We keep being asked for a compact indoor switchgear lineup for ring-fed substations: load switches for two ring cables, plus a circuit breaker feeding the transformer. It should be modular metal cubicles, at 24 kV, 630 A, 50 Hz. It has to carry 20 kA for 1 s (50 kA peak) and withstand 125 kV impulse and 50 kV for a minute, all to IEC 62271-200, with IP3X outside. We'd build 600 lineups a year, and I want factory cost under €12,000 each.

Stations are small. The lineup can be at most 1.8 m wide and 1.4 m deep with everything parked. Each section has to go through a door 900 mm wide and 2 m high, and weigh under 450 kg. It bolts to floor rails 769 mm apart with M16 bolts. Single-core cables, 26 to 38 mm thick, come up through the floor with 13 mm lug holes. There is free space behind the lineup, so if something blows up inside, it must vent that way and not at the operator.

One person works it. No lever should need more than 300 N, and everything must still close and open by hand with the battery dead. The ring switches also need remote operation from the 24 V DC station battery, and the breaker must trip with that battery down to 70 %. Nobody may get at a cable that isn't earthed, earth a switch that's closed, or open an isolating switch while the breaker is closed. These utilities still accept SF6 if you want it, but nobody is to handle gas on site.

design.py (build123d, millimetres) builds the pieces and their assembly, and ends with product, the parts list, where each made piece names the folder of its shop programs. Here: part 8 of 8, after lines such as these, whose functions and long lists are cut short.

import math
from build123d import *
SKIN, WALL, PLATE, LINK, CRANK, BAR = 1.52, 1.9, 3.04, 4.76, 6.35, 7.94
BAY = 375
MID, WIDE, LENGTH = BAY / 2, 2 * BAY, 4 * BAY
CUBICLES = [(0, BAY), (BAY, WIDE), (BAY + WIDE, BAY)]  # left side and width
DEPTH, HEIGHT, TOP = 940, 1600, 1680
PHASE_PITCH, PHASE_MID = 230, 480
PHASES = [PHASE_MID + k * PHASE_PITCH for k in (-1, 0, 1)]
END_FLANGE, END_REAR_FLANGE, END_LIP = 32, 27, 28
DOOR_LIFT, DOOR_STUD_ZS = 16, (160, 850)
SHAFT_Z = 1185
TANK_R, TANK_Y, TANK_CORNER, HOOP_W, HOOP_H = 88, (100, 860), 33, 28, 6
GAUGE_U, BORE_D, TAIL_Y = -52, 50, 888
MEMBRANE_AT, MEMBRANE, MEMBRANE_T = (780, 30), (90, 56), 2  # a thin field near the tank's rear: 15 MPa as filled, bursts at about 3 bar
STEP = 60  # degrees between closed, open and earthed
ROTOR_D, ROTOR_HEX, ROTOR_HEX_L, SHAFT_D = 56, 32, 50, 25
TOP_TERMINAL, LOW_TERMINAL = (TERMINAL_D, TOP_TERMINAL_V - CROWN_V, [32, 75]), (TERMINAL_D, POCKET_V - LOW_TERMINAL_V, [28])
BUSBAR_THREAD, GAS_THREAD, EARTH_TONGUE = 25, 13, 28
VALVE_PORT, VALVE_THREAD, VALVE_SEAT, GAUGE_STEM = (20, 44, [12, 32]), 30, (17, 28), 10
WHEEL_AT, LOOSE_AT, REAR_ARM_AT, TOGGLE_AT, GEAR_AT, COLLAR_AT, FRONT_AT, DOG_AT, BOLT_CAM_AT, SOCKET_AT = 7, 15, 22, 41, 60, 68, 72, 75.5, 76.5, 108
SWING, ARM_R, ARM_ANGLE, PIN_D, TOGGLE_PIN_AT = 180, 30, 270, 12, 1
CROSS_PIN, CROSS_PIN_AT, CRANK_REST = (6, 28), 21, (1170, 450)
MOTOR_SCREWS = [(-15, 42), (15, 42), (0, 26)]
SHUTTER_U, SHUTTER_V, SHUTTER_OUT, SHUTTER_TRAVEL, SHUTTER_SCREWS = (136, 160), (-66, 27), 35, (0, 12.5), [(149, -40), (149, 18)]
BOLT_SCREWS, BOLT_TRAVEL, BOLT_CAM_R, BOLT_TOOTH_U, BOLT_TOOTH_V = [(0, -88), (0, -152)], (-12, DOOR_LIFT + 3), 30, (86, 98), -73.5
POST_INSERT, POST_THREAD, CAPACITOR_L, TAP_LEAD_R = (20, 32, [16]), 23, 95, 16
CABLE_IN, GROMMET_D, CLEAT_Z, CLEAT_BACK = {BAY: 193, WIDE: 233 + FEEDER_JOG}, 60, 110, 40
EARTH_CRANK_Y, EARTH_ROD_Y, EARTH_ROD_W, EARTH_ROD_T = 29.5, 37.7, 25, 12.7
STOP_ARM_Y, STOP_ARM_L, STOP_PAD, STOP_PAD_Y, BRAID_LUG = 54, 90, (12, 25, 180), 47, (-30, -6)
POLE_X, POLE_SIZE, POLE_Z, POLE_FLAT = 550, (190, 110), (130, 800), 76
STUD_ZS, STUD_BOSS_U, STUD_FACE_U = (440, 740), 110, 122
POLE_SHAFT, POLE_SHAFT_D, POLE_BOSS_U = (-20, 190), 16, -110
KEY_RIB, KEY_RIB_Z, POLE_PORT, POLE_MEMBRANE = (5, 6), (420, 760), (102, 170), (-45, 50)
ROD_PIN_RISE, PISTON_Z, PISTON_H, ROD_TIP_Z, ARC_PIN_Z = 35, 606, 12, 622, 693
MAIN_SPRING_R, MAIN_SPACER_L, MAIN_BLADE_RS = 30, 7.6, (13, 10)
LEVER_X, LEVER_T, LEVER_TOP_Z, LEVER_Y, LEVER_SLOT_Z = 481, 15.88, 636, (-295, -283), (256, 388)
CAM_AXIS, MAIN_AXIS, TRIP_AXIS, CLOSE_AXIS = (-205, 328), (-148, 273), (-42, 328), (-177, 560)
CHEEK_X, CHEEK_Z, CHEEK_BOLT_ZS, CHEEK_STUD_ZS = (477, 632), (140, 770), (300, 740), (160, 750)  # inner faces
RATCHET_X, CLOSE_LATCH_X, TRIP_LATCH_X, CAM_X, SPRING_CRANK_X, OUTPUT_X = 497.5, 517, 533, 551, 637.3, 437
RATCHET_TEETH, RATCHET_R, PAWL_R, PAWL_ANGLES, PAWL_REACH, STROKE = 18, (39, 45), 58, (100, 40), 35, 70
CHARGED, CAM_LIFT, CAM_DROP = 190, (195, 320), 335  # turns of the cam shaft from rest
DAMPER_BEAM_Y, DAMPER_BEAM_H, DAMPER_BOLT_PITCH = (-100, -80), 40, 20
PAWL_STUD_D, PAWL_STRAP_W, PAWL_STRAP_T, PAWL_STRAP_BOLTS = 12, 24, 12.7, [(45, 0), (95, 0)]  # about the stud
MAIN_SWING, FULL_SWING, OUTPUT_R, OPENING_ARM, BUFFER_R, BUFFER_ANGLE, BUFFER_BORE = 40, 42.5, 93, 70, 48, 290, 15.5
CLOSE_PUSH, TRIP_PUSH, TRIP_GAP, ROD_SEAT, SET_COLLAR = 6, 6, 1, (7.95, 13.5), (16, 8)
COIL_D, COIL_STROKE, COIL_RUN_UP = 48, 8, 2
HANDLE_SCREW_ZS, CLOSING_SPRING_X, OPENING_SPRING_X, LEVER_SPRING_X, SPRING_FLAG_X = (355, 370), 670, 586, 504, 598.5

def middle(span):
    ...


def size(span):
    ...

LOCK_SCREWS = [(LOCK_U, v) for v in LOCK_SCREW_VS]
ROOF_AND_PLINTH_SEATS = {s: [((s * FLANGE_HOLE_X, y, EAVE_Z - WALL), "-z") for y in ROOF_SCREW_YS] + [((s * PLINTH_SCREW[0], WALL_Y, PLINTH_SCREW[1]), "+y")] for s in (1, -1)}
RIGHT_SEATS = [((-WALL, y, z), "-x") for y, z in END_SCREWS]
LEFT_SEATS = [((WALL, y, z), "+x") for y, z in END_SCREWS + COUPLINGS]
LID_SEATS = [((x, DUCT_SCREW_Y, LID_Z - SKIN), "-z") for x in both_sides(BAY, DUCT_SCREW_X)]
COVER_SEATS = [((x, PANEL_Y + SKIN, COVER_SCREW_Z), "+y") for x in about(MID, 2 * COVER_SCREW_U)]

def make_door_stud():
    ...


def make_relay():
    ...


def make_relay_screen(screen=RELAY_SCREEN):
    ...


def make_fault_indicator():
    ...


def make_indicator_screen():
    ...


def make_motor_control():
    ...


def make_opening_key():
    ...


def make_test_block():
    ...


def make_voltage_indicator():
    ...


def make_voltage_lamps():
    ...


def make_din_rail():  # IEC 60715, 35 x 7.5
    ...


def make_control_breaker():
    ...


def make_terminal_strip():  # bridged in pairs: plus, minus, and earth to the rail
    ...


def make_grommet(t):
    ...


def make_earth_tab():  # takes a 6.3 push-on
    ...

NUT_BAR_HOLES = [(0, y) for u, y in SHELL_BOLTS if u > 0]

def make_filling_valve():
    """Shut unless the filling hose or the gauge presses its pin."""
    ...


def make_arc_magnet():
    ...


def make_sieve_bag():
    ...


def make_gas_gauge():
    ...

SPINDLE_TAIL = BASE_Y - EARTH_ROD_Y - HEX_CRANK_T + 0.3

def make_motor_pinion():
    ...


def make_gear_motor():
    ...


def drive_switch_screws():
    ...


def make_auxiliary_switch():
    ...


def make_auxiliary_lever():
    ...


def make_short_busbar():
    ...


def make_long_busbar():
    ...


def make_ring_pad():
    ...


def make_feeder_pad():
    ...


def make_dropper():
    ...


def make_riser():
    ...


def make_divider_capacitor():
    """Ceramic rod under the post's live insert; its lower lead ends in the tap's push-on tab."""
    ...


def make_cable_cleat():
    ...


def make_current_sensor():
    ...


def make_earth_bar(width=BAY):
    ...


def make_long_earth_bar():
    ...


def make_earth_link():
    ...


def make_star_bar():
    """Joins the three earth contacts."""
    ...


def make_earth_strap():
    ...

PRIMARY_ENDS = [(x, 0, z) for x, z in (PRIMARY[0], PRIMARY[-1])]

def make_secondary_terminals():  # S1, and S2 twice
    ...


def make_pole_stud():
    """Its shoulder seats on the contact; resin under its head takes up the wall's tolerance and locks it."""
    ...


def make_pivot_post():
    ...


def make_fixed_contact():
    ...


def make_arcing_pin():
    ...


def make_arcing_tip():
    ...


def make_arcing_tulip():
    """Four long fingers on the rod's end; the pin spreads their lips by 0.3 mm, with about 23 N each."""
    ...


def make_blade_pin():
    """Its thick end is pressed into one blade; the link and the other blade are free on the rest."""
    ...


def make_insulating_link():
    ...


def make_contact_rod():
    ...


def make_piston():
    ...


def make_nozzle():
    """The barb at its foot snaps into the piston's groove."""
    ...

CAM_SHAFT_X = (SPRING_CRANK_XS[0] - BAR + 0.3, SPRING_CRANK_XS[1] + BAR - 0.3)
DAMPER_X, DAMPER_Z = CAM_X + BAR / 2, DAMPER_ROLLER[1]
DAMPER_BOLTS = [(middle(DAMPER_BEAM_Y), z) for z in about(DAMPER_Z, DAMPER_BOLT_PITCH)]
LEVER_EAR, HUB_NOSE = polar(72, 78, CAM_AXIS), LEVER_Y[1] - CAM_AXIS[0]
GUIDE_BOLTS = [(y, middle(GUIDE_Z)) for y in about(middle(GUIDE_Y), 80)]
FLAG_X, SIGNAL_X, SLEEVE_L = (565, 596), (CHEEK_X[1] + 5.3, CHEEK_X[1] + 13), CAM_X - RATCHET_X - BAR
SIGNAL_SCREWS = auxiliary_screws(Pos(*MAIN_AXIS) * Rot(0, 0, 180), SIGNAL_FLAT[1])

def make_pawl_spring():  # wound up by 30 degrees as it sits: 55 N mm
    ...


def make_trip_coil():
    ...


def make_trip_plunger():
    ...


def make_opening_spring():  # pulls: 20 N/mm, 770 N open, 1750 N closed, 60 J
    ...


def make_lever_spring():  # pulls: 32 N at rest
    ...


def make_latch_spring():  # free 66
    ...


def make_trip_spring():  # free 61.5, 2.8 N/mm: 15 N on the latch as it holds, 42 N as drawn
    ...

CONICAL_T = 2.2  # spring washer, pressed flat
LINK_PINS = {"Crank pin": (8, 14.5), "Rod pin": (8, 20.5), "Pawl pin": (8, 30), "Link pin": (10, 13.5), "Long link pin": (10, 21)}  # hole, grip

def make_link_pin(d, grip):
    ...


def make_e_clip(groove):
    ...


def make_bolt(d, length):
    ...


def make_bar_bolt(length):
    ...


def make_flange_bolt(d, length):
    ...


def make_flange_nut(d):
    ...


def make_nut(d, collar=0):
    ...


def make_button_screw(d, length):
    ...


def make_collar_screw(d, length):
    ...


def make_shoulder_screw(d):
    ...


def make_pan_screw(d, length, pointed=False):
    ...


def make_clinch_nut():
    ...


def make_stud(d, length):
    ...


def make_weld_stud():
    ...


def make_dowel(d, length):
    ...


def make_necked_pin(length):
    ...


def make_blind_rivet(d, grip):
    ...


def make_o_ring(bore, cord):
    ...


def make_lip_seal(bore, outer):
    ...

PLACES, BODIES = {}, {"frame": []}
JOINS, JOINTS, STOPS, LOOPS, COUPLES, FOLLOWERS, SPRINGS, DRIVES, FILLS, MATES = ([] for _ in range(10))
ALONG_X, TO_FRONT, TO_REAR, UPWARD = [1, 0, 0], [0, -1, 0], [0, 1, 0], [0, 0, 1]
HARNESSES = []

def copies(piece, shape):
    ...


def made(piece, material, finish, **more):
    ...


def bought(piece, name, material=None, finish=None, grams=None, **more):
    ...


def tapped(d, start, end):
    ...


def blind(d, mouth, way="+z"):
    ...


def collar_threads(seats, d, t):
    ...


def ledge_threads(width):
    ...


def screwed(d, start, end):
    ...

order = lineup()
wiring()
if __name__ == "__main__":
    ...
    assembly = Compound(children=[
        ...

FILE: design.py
        *copies("Opening spring", make_opening_spring()),  # Opening spring
        *copies("Lever spring", make_lever_spring()),  # Lever spring
        *copies("Latch spring", make_latch_spring()),  # Latch spring
        *copies("Trip spring", make_trip_spring()),  # Trip spring
        *copies("Pawl spring", make_pawl_spring()),  # Pawl spring
        *copies("Short busbar", make_short_busbar()),  # Short busbar
        *copies("Long busbar", make_long_busbar()),  # Long busbar
        *copies("Ring pad", make_ring_pad()),  # Ring pad
        *copies("Feeder pad", make_feeder_pad()),  # Feeder pad
        *copies("Dropper", make_dropper()),  # Dropper
        *copies("Riser", make_riser()),  # Riser
        *copies("Earth bar", make_earth_bar()),  # Earth bar
        *copies("Long earth bar", make_long_earth_bar()),  # Long earth bar
        *copies("Earth link", make_earth_link()),  # Earth link
        *copies("Star bar", make_star_bar()),  # Star bar
        *copies("Earth strap", make_earth_strap()),  # Earth strap
        *copies("Pole stud", make_pole_stud()),  # Pole stud
        *copies("Pivot post", make_pivot_post()),  # Pivot post
        *copies("Fixed contact", make_fixed_contact()),  # Fixed contact
        *copies("Arcing pin", make_arcing_pin()),  # Arcing pin
        *copies("Arcing tip", make_arcing_tip()),  # Arcing tip
        *copies("Arcing tulip", make_arcing_tulip()),  # Arcing tulip
        *copies("Contact rod", make_contact_rod()),  # Contact rod
        *copies("Piston", make_piston()),  # Piston
        *copies("Nozzle", make_nozzle()),  # Nozzle
        *copies("Insulating link", make_insulating_link()),  # Insulating link
        *copies("Crank pin", make_link_pin(*LINK_PINS["Crank pin"])),  # Crank pin
        *copies("Blade pin", make_blade_pin()),  # Blade pin
        *copies("Rod pin", make_link_pin(*LINK_PINS["Rod pin"])),  # Rod pin
        *copies("Pawl pin", make_link_pin(*LINK_PINS["Pawl pin"])),  # Pawl pin
        *copies("Link pin", make_link_pin(*LINK_PINS["Link pin"])),  # Link pin
        *copies("Long link pin", make_link_pin(*LINK_PINS["Long link pin"])),  # Long link pin
        *copies("Relay", make_relay()),  # Relay
        *copies("Relay screen", make_relay_screen()),  # Relay screen
        *copies("Fault indicator", make_fault_indicator()),  # Fault indicator
        *copies("Indicator screen", make_indicator_screen()),  # Indicator screen
        *copies("Motor control", make_motor_control()),  # Motor control
        *copies("Opening key", make_opening_key()),  # Opening key
        *copies("Test block", make_test_block()),  # Test block
        *copies("Voltage indicator", make_voltage_indicator()),  # Voltage indicator
        *copies("Voltage lamps", make_voltage_lamps()),  # Voltage lamps
        *copies("DIN rail", make_din_rail()),  # DIN rail
        *copies("Control breaker", make_control_breaker()),  # Control breaker
        *copies("Terminal strip", make_terminal_strip()),  # Terminal strip
        *copies("Auxiliary switch", make_auxiliary_switch()),  # Auxiliary switch
        *copies("Auxiliary lever", make_auxiliary_lever()),  # Auxiliary lever
        *copies("Current sensor", make_current_sensor()),  # Current sensor
        *copies("Wall grommet", make_grommet(WALL)),  # Wall grommet
        *copies("Plate grommet", make_grommet(PLATE)),  # Plate grommet
        *copies("Earth tab", make_earth_tab()),  # Earth tab
        *copies("Gear motor", make_gear_motor()),  # Gear motor
        *copies("Motor pinion", make_motor_pinion()),  # Motor pinion
        *copies("Trip coil", make_trip_coil()),  # Trip coil
        *copies("Trip plunger", make_trip_plunger()),  # Trip plunger
        *copies("Gas gauge", make_gas_gauge()),  # Gas gauge
        *copies("Pole gauge", make_gas_gauge()),  # Pole gauge
        *copies("Filling valve", make_filling_valve()),  # Filling valve
        *copies("Door stud", make_door_stud()),  # Door stud
        *copies("Sieve bag", make_sieve_bag()),  # Sieve bag
        *copies("Arc magnet", make_arc_magnet()),  # Arc magnet
        *copies("Divider capacitor", make_divider_capacitor()),  # Divider capacitor
        *copies("Secondary terminals", make_secondary_terminals()),  # Secondary terminals
        *copies("Cable cleat", make_cable_cleat()),  # Cable cleat
        *copies("Switch lip seal", make_lip_seal(SHAFT_D, 40)),  # Switch lip seal
        *copies("Pole lip seal", make_lip_seal(POLE_SHAFT_D, 30)),  # Pole lip seal
        *copies("Large O-ring", make_o_ring(45, 3)),  # Large O-ring
        *copies("Small O-ring", make_o_ring(25, 3)),  # Small O-ring
        *copies("Bolt M6x16", make_bolt(6, 16)),  # Bolt M6x16
        *copies("Bolt M8x16", make_bolt(8, 16)),  # Bolt M8x16
        *copies("Bolt M8x20", make_bolt(8, 20)),  # Bolt M8x20
        *copies("Bolt M12x35", make_bolt(12, 35)),  # Bolt M12x35
        *copies("Screw M4x10", make_button_screw(4, 10)),  # Screw M4x10
        *copies("Screw M6x12", make_button_screw(6, 12)),  # Screw M6x12
        *copies("Screw M6x16", make_button_screw(6, 16)),  # Screw M6x16
        *copies("Screw M6x20", make_button_screw(6, 20)),  # Screw M6x20
        *copies("Collar screw M8x12", make_collar_screw(8, 12)),  # Collar screw M8x12
        *copies("Shoulder screw M6x5", make_shoulder_screw(6)),  # Shoulder screw M6x5
        *copies("Shoulder screw M5x2", make_shoulder_screw(5)),  # Shoulder screw M5x2
        *copies("Pan screw M3x16", make_pan_screw(3, 16)),  # Pan screw M3x16
        *copies("Pan screw M3x25", make_pan_screw(3, 25)),  # Pan screw M3x25
        *copies("Shear screw M3x8", make_pan_screw(3, 8)),  # Shear screw M3x8
        *copies("Tapping screw 2.9x6.5", make_pan_screw(2.9, 6.5, pointed=True)),  # Tapping screw 2.9x6.5
        *copies("Tapping screw 2.9x13", make_pan_screw(2.9, 13, pointed=True)),  # Tapping screw 2.9x13
        *copies("Tapping screw 4.2x9.5", make_pan_screw(4.2, 9.5, pointed=True)),  # Tapping screw 4.2x9.5
        *copies("Nut M6", make_nut(6)),  # Nut M6
        *copies("Nut M8", make_nut(8)),  # Nut M8
        *copies("Nut M10", make_nut(10)),  # Nut M10
        *copies("Lock nut M6", make_nut(6, 1.8)),  # Lock nut M6
        *copies("Bar bolt M10x25", make_bar_bolt(25)),  # Bar bolt M10x25
        *copies("Bar bolt M10x30", make_bar_bolt(30)),  # Bar bolt M10x30
        *copies("Bar bolt M10x40", make_bar_bolt(40)),  # Bar bolt M10x40
        *copies("Flange nut M8", make_flange_nut(8)),  # Flange nut M8
        *copies("Flange nut M12", make_flange_nut(12)),  # Flange nut M12
        *copies("Flange bolt M6x40", make_flange_bolt(6, 40)),  # Flange bolt M6x40
        *copies("Flange screw M6x40", make_flange_bolt(6, 40)),  # Flange screw M6x40
        *copies("Flange screw M6x45", make_flange_bolt(6, 45)),  # Flange screw M6x45
        *copies("Flange bolt M8x12", make_flange_bolt(8, 12)),  # Flange bolt M8x12
        *copies("Flange bolt M8x25", make_flange_bolt(8, 25)),  # Flange bolt M8x25
        *copies("Flange bolt M8x35", make_flange_bolt(8, 35)),  # Flange bolt M8x35
        *copies("Flange bolt M10x16", make_flange_bolt(10, 16)),  # Flange bolt M10x16

        *copies("Clinch nut M6", make_clinch_nut()),  # Clinch nut M6
        *copies("Stud M6x12", make_stud(6, 12)),  # Stud M6x12
        *copies("Weld stud M6x12", make_weld_stud()),  # Weld stud M6x12
        *copies("Dowel 4x30", make_dowel(4, 30)),  # Dowel 4x30
        *copies("Dowel 4x40", make_dowel(4, 40)),  # Dowel 4x40
        *copies("Dowel 6x18", make_dowel(6, 18)),  # Dowel 6x18
        *copies("Dowel 6x28", make_dowel(*CROSS_PIN)),  # Dowel 6x28
        *copies("Dowel 10x20", make_dowel(10, 20)),  # Dowel 10x20
        *copies("Dowel 8x26", make_dowel(8, 26)),  # Dowel 8x26
        *copies("Dowel 12x14", make_dowel(12, 14)),  # Dowel 12x14
        *copies("Dowel 12x20", make_dowel(12, 20)),  # Dowel 12x20
        *copies("Dowel 12x40", make_dowel(12, 40)),  # Dowel 12x40
        *copies("Dowel 12x85", make_dowel(12, 85)),  # Dowel 12x85
        *copies("Necked pin 4x25", make_necked_pin(25)),  # Necked pin 4x25
        *copies("Necked pin 4x35", make_necked_pin(35)),  # Necked pin 4x35
        *copies("E-clip 6", make_e_clip(6)),  # E-clip 6
        *copies("E-clip 8", make_e_clip(8)),  # E-clip 8
        *copies("E-clip 12", make_e_clip(12)),  # E-clip 12
        *copies("Rivet", make_blind_rivet(4.8, 2 * WALL)),  # Rivet
        *copies("Duct rivet", make_blind_rivet(4.8, WALL + SKIN)),  # Duct rivet
        *copies("Rail rivet", make_blind_rivet(4.8, WALL + 1)),  # Rail rivet
        *copies("Small rivet", make_blind_rivet(3.2, WALL + SKIN)),  # Small rivet
    ])

    GALVANISED, WHITE, BLACK = ("galvanised steel DX51D", "zinc steel"), ("steel DC01", "#e9ebee paint"), ("steel DC01", "black paint")
    PLATED, TURNED, HARDENED = ("structural steel S355", "zinc steel"), ("free-cutting steel 11SMnPb30", "zinc steel"), ("alloy steel 42CrMo4", "blackened steel")
    TEMPERED = ("alloy steel 42CrMo4", "zinc steel")  # from quenched and tempered bar
    COPPER, SILVERED, COATED = ("copper ETP", "copper"), ("copper ETP", "silver"), ("copper ETP", "#8a3324 paint")
    RESIN, DARK = ("cast epoxy", "#5a2620 plastic"), ("PC-ABS V0", "#44464c plastic")
    BRASS, SPRING = ("brass C360", "brass"), ("spring steel", "blackened steel")

    product = {
        "name": "Modular medium voltage switchgear, 24 kV 630 A",
        "yearly": 600,
        "pieces": {
            **made("Left side sheet", *GALVANISED, threads=collar_threads(ROOF_AND_PLINTH_SEATS[1] + LEFT_SEATS, 6, WALL)),
            **made("Right side sheet", *GALVANISED, threads=collar_threads(ROOF_AND_PLINTH_SEATS[-1] + RIGHT_SEATS, 6, WALL)),
            **made("Floor", *GALVANISED),
            **made("Wide floor", *GALVANISED),
            **made("Shelf", *GALVANISED),
            **made("Wide shelf", *GALVANISED),
            **made("Front wall", *GALVANISED),
            **made("Wide front wall", *GALVANISED),
            **made("Rear wall", *GALVANISED),
            **made("Wide rear wall", *GALVANISED),
            **made("Flap ledge", *GALVANISED, threads=ledge_threads(BAY)),
            **made("Wide flap ledge", *GALVANISED, threads=ledge_threads(WIDE)),
            **made("Roof", *GALVANISED),
            **made("Wide roof", *GALVANISED),
            **made("Left end wall", *GALVANISED),
            **made("Right end wall", *GALVANISED),
            **made("End post", *GALVANISED),
            **made("Divider rail", *GALVANISED),
            **made("Cleat rail", *GALVANISED),
            **made("Wire rail", *GALVANISED),
            **made("Short wire rail", *GALVANISED),
            **made("Transformer beam", *GALVANISED),
            **made("Breaker bearer", *GALVANISED),
            **made("Breaker frame", *GALVANISED),
            **made("Drive back", *GALVANISED),
            **made("Left cheek", *GALVANISED),
            **made("Right cheek", *GALVANISED, threads=[tapped(3, (CHEEK_X[1], *p), (CHEEK_X[1] + PLATE, *p)) for p in SIGNAL_SCREWS]),
            **made("Button guide", *GALVANISED, threads=[tapped(6, (CHEEK_X[1], *p), (CHEEK_X[1] - PLATE, *p)) for p in GUIDE_BOLTS]),
            **made("Earthing bracket", *GALVANISED),
            **made("Rod cover", *GALVANISED),
            **made("Duct wall", *WHITE, threads=collar_threads(LID_SEATS, 6, SKIN)),
            **made("Duct lid", *WHITE, threads=collar_threads(COVER_SEATS, 4, SKIN)),
            **made("Cable door", *WHITE),
            **made("Keyhole strip", *WHITE),
            **made("Breaker door", *WHITE),
            **made("Hood", *WHITE),
            **made("Hood top", *WHITE),
            **made("Hood bottom", *WHITE),
            **made("Hood handle", *WHITE),
            **made("Switch cover", *WHITE),
            **made("Breaker cover", *WHITE),
            **made("Module plate", *WHITE),
            **made("Blank plate", *WHITE),
            **made("Relay plate", *WHITE),
            **made("Breaker plate", *WHITE),
            **made("Plinth", *BLACK),
            **made("Wide plinth", *BLACK),
            **made("Door grip", *BLACK),
            **made("Short door grip", *BLACK),
            **made("Position flag", *BLACK),
            **made("Window pane", "PC", "#14171a clear"),
            **made("Window gasket", "rubber EPDM", "#b4b8b6 rubber"),
            **made("Switch fascia", *DARK),
            **made("Disconnector fascia", *DARK),
            **made("Feeder fascia", *DARK),
            **made("Position disc", *DARK),
            **made("Faceplate", "PC-ABS V0", "#303133 plastic"),
            **made("Earthing port", "PC-ABS V0", "#d4c60e plastic"),
            **made("Spring flag", "PC-ABS V0", "#d4c60e plastic"),
            **made("Switching port", "PC-ABS V0", "#a3adb3 plastic"),
            **made("Earthing guard", "PC", "#d9dc3a clear"),
            **made("Switching guard", "PC", "#767b82 clear"),
            **made("Guard hinge", *DARK),
            **made("Closing button", "PC-ABS V0", "black plastic", folder="button"),
            **made("Trip button", "PC-ABS V0", "#d8201c plastic", folder="button"),
            **made("Lower shell", *RESIN),
            **made("Upper shell", *RESIN),
            **made("Rotor", *RESIN),
            **made("Pole casing", *RESIN),
            **made("Pole lid", *RESIN),
            **made("Pole floor", *RESIN),
            **made("Divider post", *RESIN),
            **made("Post insert", *BRASS, threads=[tapped(10, 0, POST_THREAD)]),
            **made("Transformer body", *RESIN),
            **made("Transformer primary", *SILVERED, threads=[blind(10, p) for p in PRIMARY_ENDS]),
            **made("Transformer core", "grain-oriented electrical steel", "steel"),
            **made("Secondary winding", "copper winding", "copper"),
            **made("Shell gasket", "rubber EPDM", "black rubber"),
            **made("Field cap", "rubber EPDM", "black rubber"),
            **made("Terminal boot", "rubber EPDM", "black rubber"),
            **made("Stud cap", "rubber EPDM", "black rubber"),
            **made("Bolt cap", "rubber EPDM", "black rubber"),
            **made("Cable grommet", "rubber EPDM", "black rubber"),
            **made("Buffer", "rubber PU", "#c98a2b rubber"),
            **made("Stop ring", "rubber PU", "#c98a2b rubber"),
            **made("Stop pad", "rubber PU", "#c98a2b rubber"),
            **made("Top terminal", *SILVERED, threads=[blind(10, 0), tapped(10, TOP_TERMINAL[1], TOP_TERMINAL[1] - BUSBAR_THREAD)]),
            **made("Lower terminal", *SILVERED, threads=[blind(10, 0), blind(10, LOW_TERMINAL[1], "-z")]),
            **made("Earth contact", *SILVERED, threads=[blind(8, 0)]),
            **made("Insert M8", *BRASS, threads=[blind(8, 0)]),
            **made("Gas port", *BRASS, threads=[tapped(10, 0, GAS_THREAD)]),
            **made("Valve port", *BRASS, threads=[tapped(10, 0, GAS_THREAD), tapped(8, VALVE_SEAT[0], VALVE_THREAD)]),
            **made("Busbar contact", *SILVERED),
            **made("Arc runner", "tungsten-copper contact", "bronze"),
            **made("Cable contact", *SILVERED),
            **made("Switch blade", *SILVERED),
            **made("Main blade", *SILVERED),
            **made("Blade link", *SILVERED),
            **made("Earthing blade", *SILVERED),
            **made("Earthing contact", *SILVERED),
            **made("Star bridge", *COPPER),
            **made("Busbar shim", *SILVERED),
            **made("Arcing bracket", *SILVERED),
            **made("Seal housing", *BRASS),
            **made("Gland plate", *PLATED),
            **made("Rotor shaft", "steel C45", "zinc steel"),
            **made("Rear cover", "aluminium 6061-T6", "aluminium"),
            **made("Nut bar", *PLATED, threads=[tapped(8, (*p, BAR), (*p, 0)) for p in NUT_BAR_HOLES]),
            **made("Backing bar", *PLATED),
            **made("Drive base", *PLATED, threads=[tapped(6, (*p, PLATE), (*p, 0)) for p in LOCK_SCREWS]),
            **made("Drive front", *PLATED, threads=[tapped(3, (*p, 0), (*p, PLATE)) for p in drive_switch_screws()] + [tapped(d, (*p, PLATE), (*p, 0)) for d, screws in ((5, SHUTTER_SCREWS), (6, BOLT_SCREWS)) for p in screws]),
            **made("Padlock eye", *PLATED),
            **made("Switch shaft", *TEMPERED),
            **made("Fork wheel", *PLATED),
            **made("Toggle arm", *PLATED),
            **made("Loose crank", *PLATED),
            **made("Bolt cam", *PLATED),
            **made("Signal cam", "acetal (POM)", "white plastic"),
            **made("Locking disc", *PLATED),
            **made("Locking bolt", *PLATED),
            **made("Interlock lever", *PLATED),
            **made("Door bolt", *PLATED),
            **made("Motor shutter", *GALVANISED),
            **made("Spindle dog", *PLATED),
            **made("Earthing crank", *PLATED),
            **made("Earthing driver", *PLATED),
            **made("Earthing rocker", *PLATED),
            **made("Earthing rod", *PLATED),
            **made("Stop arm", *PLATED, threads=[tapped(10, (*BRAID_LUG, 0), (*BRAID_LUG, EARTH_ROD_T))]),
            **made("Blade hub", *PLATED),
            **made("Pole shaft", "steel C45", "zinc steel"),
            **made("Inner crank", *PLATED),
            **made("Outer crank", *PLATED),
            **made("Tie bar", *PLATED),
            **made("Roller fork", *PLATED),
            **made("Output lever", *PLATED),
            **made("Drive link", *PLATED),
            **made("Spindle", *TEMPERED, threads=[blind(8, SPINDLE_TAIL)]),
            **made("Earthing shaft", *PLATED, threads=[blind(8, EARTH_CRANK_Y + 0.3)]),
            **made("Main shaft", *TEMPERED, threads=[blind(8, OUTPUT_X + 0.3), blind(6, (0, -10, middle(FLAG_X)), "+y")]),
            **made("Cam shaft", "steel C45", "zinc steel", threads=[blind(8, CAM_SHAFT_X[0]), blind(8, CAM_SHAFT_X[1], "-z")]),
            **made("Spring crank", *PLATED),
            **made("Drive pillar", *PLATED, threads=[blind(6, FRONT_AT, "-z")]),
            **made("Cross post", "alloy steel 42CrMo4", "zinc steel", threads=[blind(8, 0), blind(8, size(CHEEK_X), "-z")]),
            **made("Latch post", "steel C45", "blackened steel"),
            **made("Damper beam", *PLATED, threads=[blind(8, (x, *p), way) for x, way in zip(CHEEK_X, ("+x", "-x")) for p in DAMPER_BOLTS] + [tapped(20, *[(DAMPER_X, y, DAMPER_Z) for y in DAMPER_BEAM_Y])]),
            **made("Toggle rod", *TURNED),
            **made("Toggle tube", *TURNED),
            **made("Rod spacer", *TURNED),
            **made("Stop post", *PLATED, threads=[blind(8, 0)]),
            **made("Blade spacer", *PLATED),
            **made("Main blade spacer", *TURNED, threads=[tapped(6, 0, MAIN_SPACER_L)]),
            **made("Shaft sleeve", *TURNED),
            **made("Flag sleeve", *TURNED),
            **made("Latch sleeve", *PLATED),
            **made("Closing rod", *TURNED),
            **made("Trip rod", *TURNED),
            **made("Pawl stud", "alloy steel 42CrMo4", "zinc steel"),
            **made("Pawl strap", *PLATED, threads=[tapped(8, (*p, PAWL_STRAP_T), (*p, 0)) for p in PAWL_STRAP_BOLTS]),
            **made("Crank stud", *PLATED),
            **made("Anchor stud", "alloy steel 42CrMo4", "zinc steel"),
            **made("Spring post", "steel C45", "zinc steel"),
            **made("Spring pin", "alloy steel 42CrMo4", "zinc steel"),
            **made("Crank bush", "bronze CuSn12", "bronze"),
            **made("Shaft bush", "bronze CuSn12", "bronze"),
            **made("Pole bearing", "bronze CuSn12", "bronze"),
            **made("Rod guide", "bronze CuSn12", "bronze"),
            **made("Spindle gear", "steel C45", "zinc steel"),
            **made("Ratchet", *HARDENED),
            **made("Pawl", *HARDENED),
            **made("Closing cam", *HARDENED),
            **made("Cam roller", *HARDENED),
            **made("Closing latch", *HARDENED),
            **made("Trip latch", *HARDENED),
            **made("Lever hub", "structural steel S355", "black paint", threads=[blind(6, (HUB_NOSE, z - CAM_AXIS[1], LEVER_T / 2), "+x") for z in HANDLE_SCREW_ZS]),
            **made("Charging handle", "alloy steel 42CrMo4", "black paint"),
            **made("Operating lever", "steel C45", "zinc steel"),
            **made("Toggle spring", *SPRING),
            **made("Heavy toggle spring", *SPRING),
            **made("Contact spring", *SPRING),
            **made("Blade spring", *SPRING),
            **made("Closing spring", *SPRING),
            **made("Opening spring", *SPRING),
            **made("Lever spring", *SPRING),
            **made("Latch spring", *SPRING),
            **made("Trip spring", *SPRING),
            **made("Pawl spring", *SPRING),
            **made("Short busbar", *COATED),
            **made("Long busbar", *COATED),
            **made("Ring pad", *COATED),
            **made("Feeder pad", *COATED),
            **made("Dropper", *COATED),
            **made("Riser", *COATED),
            **made("Earth bar", *COPPER),
            **made("Long earth bar", *COPPER),
            **made("Earth link", *COPPER),
            **made("Star bar", *COPPER),
            **made("Earth strap", *COPPER),
            **made("Pole stud", *SILVERED, threads=[screwed(16, POLE_FLAT - 4, POLE_FLAT - 20), blind(10, STUD_FACE_U, "-z")]),
            **made("Pivot post", *SILVERED, threads=[blind(16, (POLE_FLAT, 0, STUD_ZS[0]), "-x")]),
            **made("Fixed contact", *SILVERED, threads=[blind(16, (POLE_FLAT, 0, STUD_ZS[1]), "-x")]),
            **made("Arcing pin", "copper CuCr1Zr", "copper"),
            **made("Arcing tip", "tungsten-copper contact", "bronze"),
            **made("Arcing tulip", "tungsten-copper contact", "bronze"),
            **made("Contact rod", "copper CuCr1Zr", "silver", threads=[screwed(16, PISTON_Z + 3, PISTON_Z + PISTON_H + 2)]),
            **made("Piston", "aluminium 6061-T6", "aluminium", threads=[tapped(16, 0, PISTON_H)]),
            **made("Nozzle", "PTFE", "white plastic"),
            **made("Insulating link", "G10 laminate", "#b7c28a plastic"),
            **made("Refill valve", "G10 laminate", "#b7c28a plastic"),
            **made("Crank pin", "steel C45", "zinc steel"),
            **made("Blade pin", "steel C45", "zinc steel"),
            **made("Rod pin", "steel C45", "zinc steel"),
            **made("Pawl pin", "steel C45", "zinc steel"),
            **made("Link pin", "steel C45", "zinc steel"),
            **made("Long link pin", "steel C45", "zinc steel"),
            **bought("Relay", "digital overcurrent and earth fault relay 24 V 8 W, 5 A inputs", "PC-ABS V0", "#3c4149 plastic", 1400),
            **bought("Relay screen", "digital overcurrent and earth fault relay 24 V 8 W, 5 A inputs", "glass", "#b9ccb9 plastic", 8),
            **bought("Fault indicator", "fault passage indicator 96 x 48, 24 V 1 W", "PC-ABS V0", "#35383d plastic", 180),
            **bought("Indicator screen", "fault passage indicator 96 x 48, 24 V 1 W", "glass", "#9aa88f plastic", 1),
            **bought("Motor control", "switch motor control unit 96 x 48, 24 V 2 W", "PC-ABS V0", "#35383d plastic", 200),
            **bought("Opening key", "switch motor control unit 96 x 48, 24 V 2 W", "PC-ABS V0", "#d8201c plastic", 1),
            **bought("Test block", "relay test socket block 52 x 75, 10 A 250 V", "PC V0", "#b6bfd0 plastic", 220),
            **bought("Voltage indicator", "capacitive voltage presence indicator IEC 62271-206, three lamps", "PC-ABS V0", "#232427 plastic", 90),
            **bought("Voltage lamps", "capacitive voltage presence indicator IEC 62271-206, three lamps", "PC", "#85898c plastic", 2),
            **bought("DIN rail", "DIN rail 35 x 7.5, slotted, 275 long", "mild steel", "zinc steel", 85),
            **bought("Control breaker", "circuit breaker 2-pole C10 400 V", "PA6-GF30 V0", "light grey plastic", 135.5),
            **bought("Terminal strip", "rail terminal strip 6-way, 4 mm2 32 A, bridged in pairs, with end clamp and earth foot", "PA6-GF30 V0", "light grey plastic", 64),
            **bought("Auxiliary switch", "lever microswitch V3, roller lever 25 mm, 10 A 250 V", "pbt", "black plastic", 6.1),
            **bought("Auxiliary lever", "lever microswitch V3, roller lever 25 mm, 10 A 250 V", "stainless", "steel", 0.84),
            **bought("Current sensor", "ring current sensor 630 A, 2200 : 1, window 42, snap-in foot with two spring terminals", "PA6-GF30 V0", "black plastic", 140),
            **bought("Wall grommet", "quick-fit grommet with a tapered lip, EPDM, hole 20, bore 15, for 2 mm sheet", "rubber", "black rubber", 2, flexible=True),
            **bought("Plate grommet", "quick-fit grommet with a tapered lip, EPDM, hole 20, bore 15, for 3 mm sheet", "rubber", "black rubber", 2.2, flexible=True),
            **bought("Earth tab", "weld tab 6.3 x 0.8, DIN 46244, steel", "mild steel", "steel", 0.8),
            **bought("Gear motor", "flat gear motor 24 V 60 W, 12 rpm, 20 N m, with free-running clutch and pinion m2 z18", "steel", "zinc steel", 1100, threads=[tapped(4, (u, v, FRONT_AT), (u, v, FRONT_AT - 10)) for u, v in MOTOR_SCREWS]),
            **bought("Motor pinion", "flat gear motor 24 V 60 W, 12 rpm, 20 N m, with free-running clutch and pinion m2 z18", "steel", "steel", 90),
            **bought("Trip coil", "shunt trip solenoid 24 V 120 W, 48 x 40, stroke 8, 60 N, spring return", "steel", "zinc steel", 470, threads=[screwed(12, 0, 16)]),
            **bought("Trip plunger", "shunt trip solenoid 24 V 120 W, 48 x 40, stroke 8, 60 N, spring return", "steel", "steel", 20),
            **bought("Gas gauge", "gas pressure gauge 50 mm, 0 to 1 bar, back entry M10 with captive profile seal and valve depressor", "brass", "brass", 160, threads=[screwed(10, 0, -GAUGE_STEM)]),
            **bought("Pole gauge", "gas pressure gauge 50 mm, 0 to 4 bar, with filling valve, back entry M10 with captive profile seal", "brass", "brass", 160, threads=[screwed(10, 0, -GAUGE_STEM)]),
            **bought("Filling valve", "self-sealing gas filling valve, screw-in cartridge M8 with fkm seat and thread seal, vacuum to 10 bar", "brass", "brass", 4, threads=[screwed(8, *VALVE_SEAT)]),
            **bought("Door stud", "self-clinching keyhole stud, head 13, neck 8 x 3, shank 6.6", "steel", "zinc steel", 4.8),
            **bought("Sieve bag", "molecular sieve sachet 30 g", "zeolite", "white plastic", 30),
            **bought("Arc magnet", "disc magnet 10 x 5, samarium-cobalt, 300 C", "samarium-cobalt", "steel", 3.3),
            **bought("Divider capacitor", "ceramic capacitor rod 25 pF 24 kV, 16 x 95, tinned brass caps, lead with tab 6.3", "brass", "#3b6fb0 plastic", 95),
            **bought("Secondary terminals", "cast-in terminal block 3-way, 6 mm2 41 A, brass clamps with solder lugs", "brass", "black plastic", 45),
            **bought("Cable cleat", "single cable cleat 26 to 38 mm, M8 insert", "PA6-GF30 V0", "black plastic", 170, threads=[tapped(8, 0, 17)]),
            **bought("Switch lip seal", "rotary shaft seal 25 x 40 x 7, pressure type with short lip, 10 bar, fkm", "rubber", "black rubber", 11.8),
            **bought("Pole lip seal", "rotary shaft seal 16 x 30 x 7, pressure type with short lip, 10 bar, fkm", "rubber", "black rubber", 7.8),
            **bought("Large O-ring", "ORING 45x3"),
            **bought("Small O-ring", "ORING 25x3"),
            **bought("Latch roller", "yoke type track roller NATV 12, 12 x 32 x 15, full complement of needles, 12 kN static", "hardened steel", "steel", 72),
            **bought("Closing roller", "yoke type track roller NATV 8, 8 x 24 x 15, full complement of needles, 11 kN static", "hardened steel", "steel", 44),
            **bought("Latch bearing", "needle roller bearing NK 20/16, 20 x 28 x 16, without inner ring", "hardened steel", "steel", 27),
            **bought("Roller bearing", "drawn cup needle roller bearing HK 1208, 12 x 16 x 8", "hardened steel", "steel", 3.6),
            **bought("Damper", "industrial shock absorber M20 x 1.5, stroke 12.5, 41 N m", "steel", "blackened steel", 133, threads=[screwed(20, -3, -71)]),
            **bought("Damper rod", "industrial shock absorber M20 x 1.5, stroke 12.5, 41 N m", "hardened steel", "chrome", 16.4),
            **bought("Damper nut", "ISO4035 M20x1.5"),
            **bought("Set collar", "set collar DIN 705 A, 8 x 16 x 8", "steel", "zinc steel", 9, threads=[tapped(4, (0, SET_COLLAR[0] / 2, SET_COLLAR[1] / 2), (0, 4, SET_COLLAR[1] / 2))]),
            **bought("Set screw M4x4", "ISO4026 M4x4"),
            **bought("Bolt M6x16", "ISO4017 M6x16"),
            **bought("Bolt M8x16", "ISO4017 M8x16"),
            **bought("Bolt M8x20", "ISO4017 M8x20"),
            **bought("Bolt M12x35", "ISO4017 M12x35"),
            **bought("Screw M4x10", "ISO7380 M4x10"),
            **bought("Screw M6x12", "ISO7380 M6x12"),
            **bought("Screw M6x16", "ISO7380 M6x16"),
            **bought("Screw M6x20", "ISO7380 M6x20", finish="blackened steel"),
            **bought("Collar screw M8x12", "button head screw with collar M8 x 12, ISO 7380-2, class 10.9", "steel", "zinc steel", 8.5, threads=[screwed(8, 0, -12)]),
            **bought("Shoulder screw M6x5", "slotted pan head screw with shoulder M6 x 5, DIN 923, class 5.8", "steel", "zinc steel", 7.2, threads=[screwed(6, 0, -9)]),
            **bought("Shoulder screw M5x2", "slotted pan head screw with shoulder M5 x 2, DIN 923, class 5.8", "steel", "zinc steel", 3.4, threads=[screwed(5, 0, -7)]),
            **bought("Pan screw M3x16", "ISO7045 M3x16"),
            **bought("Pan screw M3x25", "ISO7045 M3x25"),
            **bought("Shear screw M3x8", "pan head screw M3 x 8, polyamide, DIN 34812, breaks at 250 N", "PA6", "black plastic", 0.1, threads=[screwed(3, 0, -8)]),
            **bought("Tapping screw 2.9x6.5", "TAPPING 2.9x6.5", finish="blackened steel"),
            **bought("Tapping screw 2.9x13", "TAPPING 2.9x13", finish="blackened steel"),
            **bought("Tapping screw 4.2x9.5", "TAPPING 4.2x9.5", finish="blackened steel"),
            **bought("Nut M6", "ISO4032 M6"),
            **bought("Nut M8", "ISO4032 M8"),
            **bought("Nut M10", "ISO4032 M10"),
            **bought("Lock nut M6", "ISO7040 M6"),
            **bought("Bar bolt M10x25", "hexagon bolt M10 x 25, class 8.8, with captive conical spring washer, DIN 6900-5", "steel", "zinc steel", 28, threads=[screwed(10, -2, CONICAL_T - 25)]),
            **bought("Bar bolt M10x30", "hexagon bolt M10 x 30, class 8.8, with captive conical spring washer, DIN 6900-5", "steel", "zinc steel", 31, threads=[screwed(10, -2, CONICAL_T - 30)]),
            **bought("Bar bolt M10x40", "hexagon bolt M10 x 40, class 8.8, with captive conical spring washer, DIN 6900-5", "steel", "zinc steel", 36, threads=[screwed(10, -2, CONICAL_T - 40)]),
            **bought("Flange nut M8", "hexagon nut with flange M8, EN 1661, class 8", "steel", "zinc steel", 7, threads=[tapped(8, 0, 8)]),
            **bought("Flange nut M12", "hexagon nut with flange M12, EN 1661, class 8", "steel", "zinc steel", 22.3, threads=[tapped(12, 0, 12)]),
            **bought("Flange bolt M6x40", "hexagon bolt with flange M6 x 40, EN 1665, class 8.8", "steel", "zinc steel", 11, threads=[screwed(6, -22, -40)]),
            **bought("Flange screw M6x40", "hexagon screw with flange M6 x 40, fully threaded, class 8.8", "steel", "zinc steel", 10.5, threads=[screwed(6, -2, -40)]),
            **bought("Flange screw M6x45", "hexagon screw with flange M6 x 45, fully threaded, class 8.8", "steel", "zinc steel", 11.5, threads=[screwed(6, -2, -45)]),
            **bought("Flange bolt M8x12", "hexagon bolt with flange M8 x 12, EN 1665, class 8.8", "steel", "zinc steel", 12, threads=[screwed(8, 0, -12)]),
            **bought("Flange bolt M8x25", "hexagon bolt with flange M8 x 25, EN 1665, class 8.8", "steel", "zinc steel", 17, threads=[screwed(8, -3, -25)]),
            **bought("Flange bolt M8x35", "hexagon bolt with flange M8 x 35, EN 1665, class 8.8", "steel", "zinc steel", 20, threads=[screwed(8, -13, -35)]),
            **bought("Flange bolt M10x16", "hexagon bolt with flange M10 x 16, EN 1665, class 8.8", "steel", "zinc steel", 26, threads=[screwed(10, 0, -16)]),
            **bought("Clinch nut M6", "CLINCH M6"),
            **bought("Stud M6x12", "STUD M6x12"),
            **bought("Weld stud M6x12", "weld stud M6 x 12, ISO 13918 PT, steel", "mild steel", "steel", 2.8, threads=[screwed(6, 1, 12)]),
            **bought("Dowel 4x30", "ISO2338 4x30"),
            **bought("Dowel 4x40", "ISO2338 4x40"),
            **bought("Dowel 6x18", "ISO2338 6x18"),
            **bought("Dowel 6x28", "hardened dowel pin 6 m6 x 28, steel, ISO 8734", "steel", "steel", 6.2),
            **bought("Dowel 10x20", "hardened dowel pin 10 m6 x 20, steel, ISO 8734", "steel", "steel", 12.2),
            **bought("Dowel 8x26", "hardened dowel pin 8 m6 x 26, steel, ISO 8734", "steel", "steel", 10.2),
            **bought("Dowel 12x14", "hardened dowel pin 12 m6 x 14, steel, ISO 8734", "steel", "steel", 12),
            **bought("Dowel 12x20", "hardened dowel pin 12 m6 x 20, steel, ISO 8734", "steel", "steel", 17.5),
            **bought("Dowel 12x40", "hardened dowel pin 12 m6 x 40, steel, ISO 8734", "steel", "steel", 35),
            **bought("Dowel 12x85", "hardened dowel pin 12 m6 x 85, steel, ISO 8734", "steel", "steel", 75),
            **bought("Necked pin 4x25", "grooved pin with neck, DIN 1469 C 4 x 25", "steel", "zinc steel", 2.4),
            **bought("Necked pin 4x35", "grooved pin with neck, DIN 1469 C 4 x 35", "steel", "zinc steel", 3.4),
            **bought("E-clip 6", "DIN6799 6"),
            **bought("E-clip 8", "DIN6799 8"),
            **bought("E-clip 12", "DIN6799 12"),
            **bought("Rivet", "blind rivet ISO 15979, 4.8 x 8, steel, with its mandrel", "mild steel", "zinc steel", 2, set=True),
            **bought("Duct rivet", "blind rivet ISO 15979, 4.8 x 8, steel, with its mandrel", "mild steel", "zinc steel", 2, set=True),
            **bought("Rail rivet", "blind rivet ISO 15979, 4.8 x 8, steel, with its mandrel", "mild steel", "zinc steel", 2, set=True),
            **bought("Small rivet", "blind rivet ISO 15979, 3.2 x 8, steel, with its mandrel", "mild steel", "zinc steel", 0.8, set=True),
        },
        "bodies": BODIES,
        "joins": JOINS,
        "joints": JOINTS,
        "stops": STOPS,
        "loops": LOOPS,
        "couples": COUPLES,
        "followers": FOLLOWERS,
        "bends": [[f"Arcing tulip-{n}", f"Arcing {part}-{n}"] for n in (1, 2, 3) for part in ("tip", "pin")],
        "springs": SPRINGS,
        "drives": DRIVES,
        "fills": FILLS,
        # Supply: 24 V DC from the station battery, 7 A at most, by the control bus in the duct to a two-pole C10 breaker in each cubicle.
        # Switch wiring 1 and 3: the motor control feeds the gear motor (2.5 A), stops it by the "closed" switch and bars it by the
        #   "earthed" switch. The shutter's switch lies in the motor's lead, and is open while the lever or a padlock is in.
        #   Three current sensors feed the fault indicator (0.3 A), three dividers the voltage indicator.
        # Feeder wiring: the relay (0.4 A) reads the disconnector's two switches, and fires the trip coil (5 A for 50 ms).
        # Breaker wiring: its switch gives the return to the trip coil while the breaker is closed.
        # Transformer wiring and relay inputs: 5 A from each current transformer, through the test block; the star point is earthed once.
        "harnesses": HARNESSES,
        "tools": [{"on": f"Cable cleat-{3 * k + 2}", "at": [x0 + width - CABLE_IN[width], PHASE_MID, CLEAT_Z], "payload_kg": 15} for k, (x0, width) in enumerate(CUBICLES)],  # a cable's hanging weight
        "order": order,
        "show": [
            {"move": {"door 1": DOOR_LIFT, "motor shutter 1": SHUTTER_TRAVEL[1]}, "seconds": 0.3},
            {"move": {"door 1": 0, "motor shutter 1": 0, **{f"{kind} guard {n}": 100 for kind in ("earthing", "switching") for n in (1, 2, 3)}}, "seconds": 0.6},
            {"move": {f"earthing spindle {n}": -SWING for n in (1, 2, 3)}, "seconds": 1},
            {"move": {f"switching spindle {n}": -SWING for n in (1, 2, 3)}, "seconds": 1},
            {"move": {"charging lever": 60, "cam shaft": 60}, "seconds": 0.5},
            {"move": {"charging lever": 0}, "seconds": 0.3},
            {"move": {"charging lever": 60, "cam shaft": 120}, "seconds": 0.5},
            {"move": {"charging lever": 0}, "seconds": 0.3},
            {"move": {"charging lever": STROKE, "cam shaft": CHARGED}, "seconds": 0.5},
            {"move": {"charging lever": 0}, "seconds": 0.3},
            {"move": {"closing button": CLOSE_PUSH}, "seconds": 0.2},
            {"move": {"cam shaft": CAM_LIFT[1] - 20, "main shaft": -FULL_SWING}, "seconds": 0.4, "steady": True},
            {"move": {"cam shaft": 360}, "seconds": 0.15, "steady": True},
            {"move": {"closing button": 0, "main shaft": -MAIN_SWING}, "seconds": 0.4},
            {"move": {"trip button": TRIP_PUSH, "trip coil": COIL_STROKE}, "seconds": 0.2},
            {"move": {"main shaft": 0}, "seconds": 0.2},
            {"move": {"trip button": 0, "trip coil": 0}, "seconds": 0.2},
        ],
        "stands": False,
        "mounted": [f"{side} side sheet-{n}" for side in ("Left", "Right") for n in (1, 2, 3)],
        "spec": {
            "volts": 24000,
            "amps": 630,
            "hz": 50,
            "ka": 20,
            "bil_kv": 125,
            "watts_lost": 600,
            "cooling": "AN",
            "ip": "IP3X",
            "size": [LENGTH + 2 * END_FLANGE, DEPTH - LEVER_Y[0], TOP],
            "grams": 690000,  # estimate, with gas: cubicles of 120, 400 and 120 kg and two end walls of 25 kg
            "mates": MATES,
            "swap": {"pull": TO_FRONT, "grip": "Door grip-1", "release": "earthing spindle 1", "live": False, "tools": False},
            "work": [
                {"drive": "earthing spindle 1", "by": "arm", "out": "rotor 1", "travel": STEP - 1},
                {"drive": "earthing spindle 2", "by": "arm", "out": "earthing blades", "travel": 88},
                {"drive": "main shaft", "by": "spring", "out": "pole rod 1", "travel": 66},
            ],
            "loads": [{"in": "Lower shell-1", "bar": 0.4}, {"in": "Pole casing-1", "bar": 2}],  # filling pressures, over the air's
            "flows": [
                {"of": "SF6 gas", "bar": 0.4, "in": [MID + GAUGE_U, TANK_Y[0] - 20, SHAFT_Z], "out": [MID - TANK_R + 5, MEMBRANE_AT[0], SHAFT_Z + MEMBRANE_AT[1]], "bore": 4},
                {"of": "SF6 gas", "bar": 2, "in": [POLE_X + POLE_FLAT + 7, PHASES[0], POLE_PORT[1]], "out": [POLE_X, PHASES[0], POLE_Z[1] - 15], "bore": 4},
            ],
        },
    }
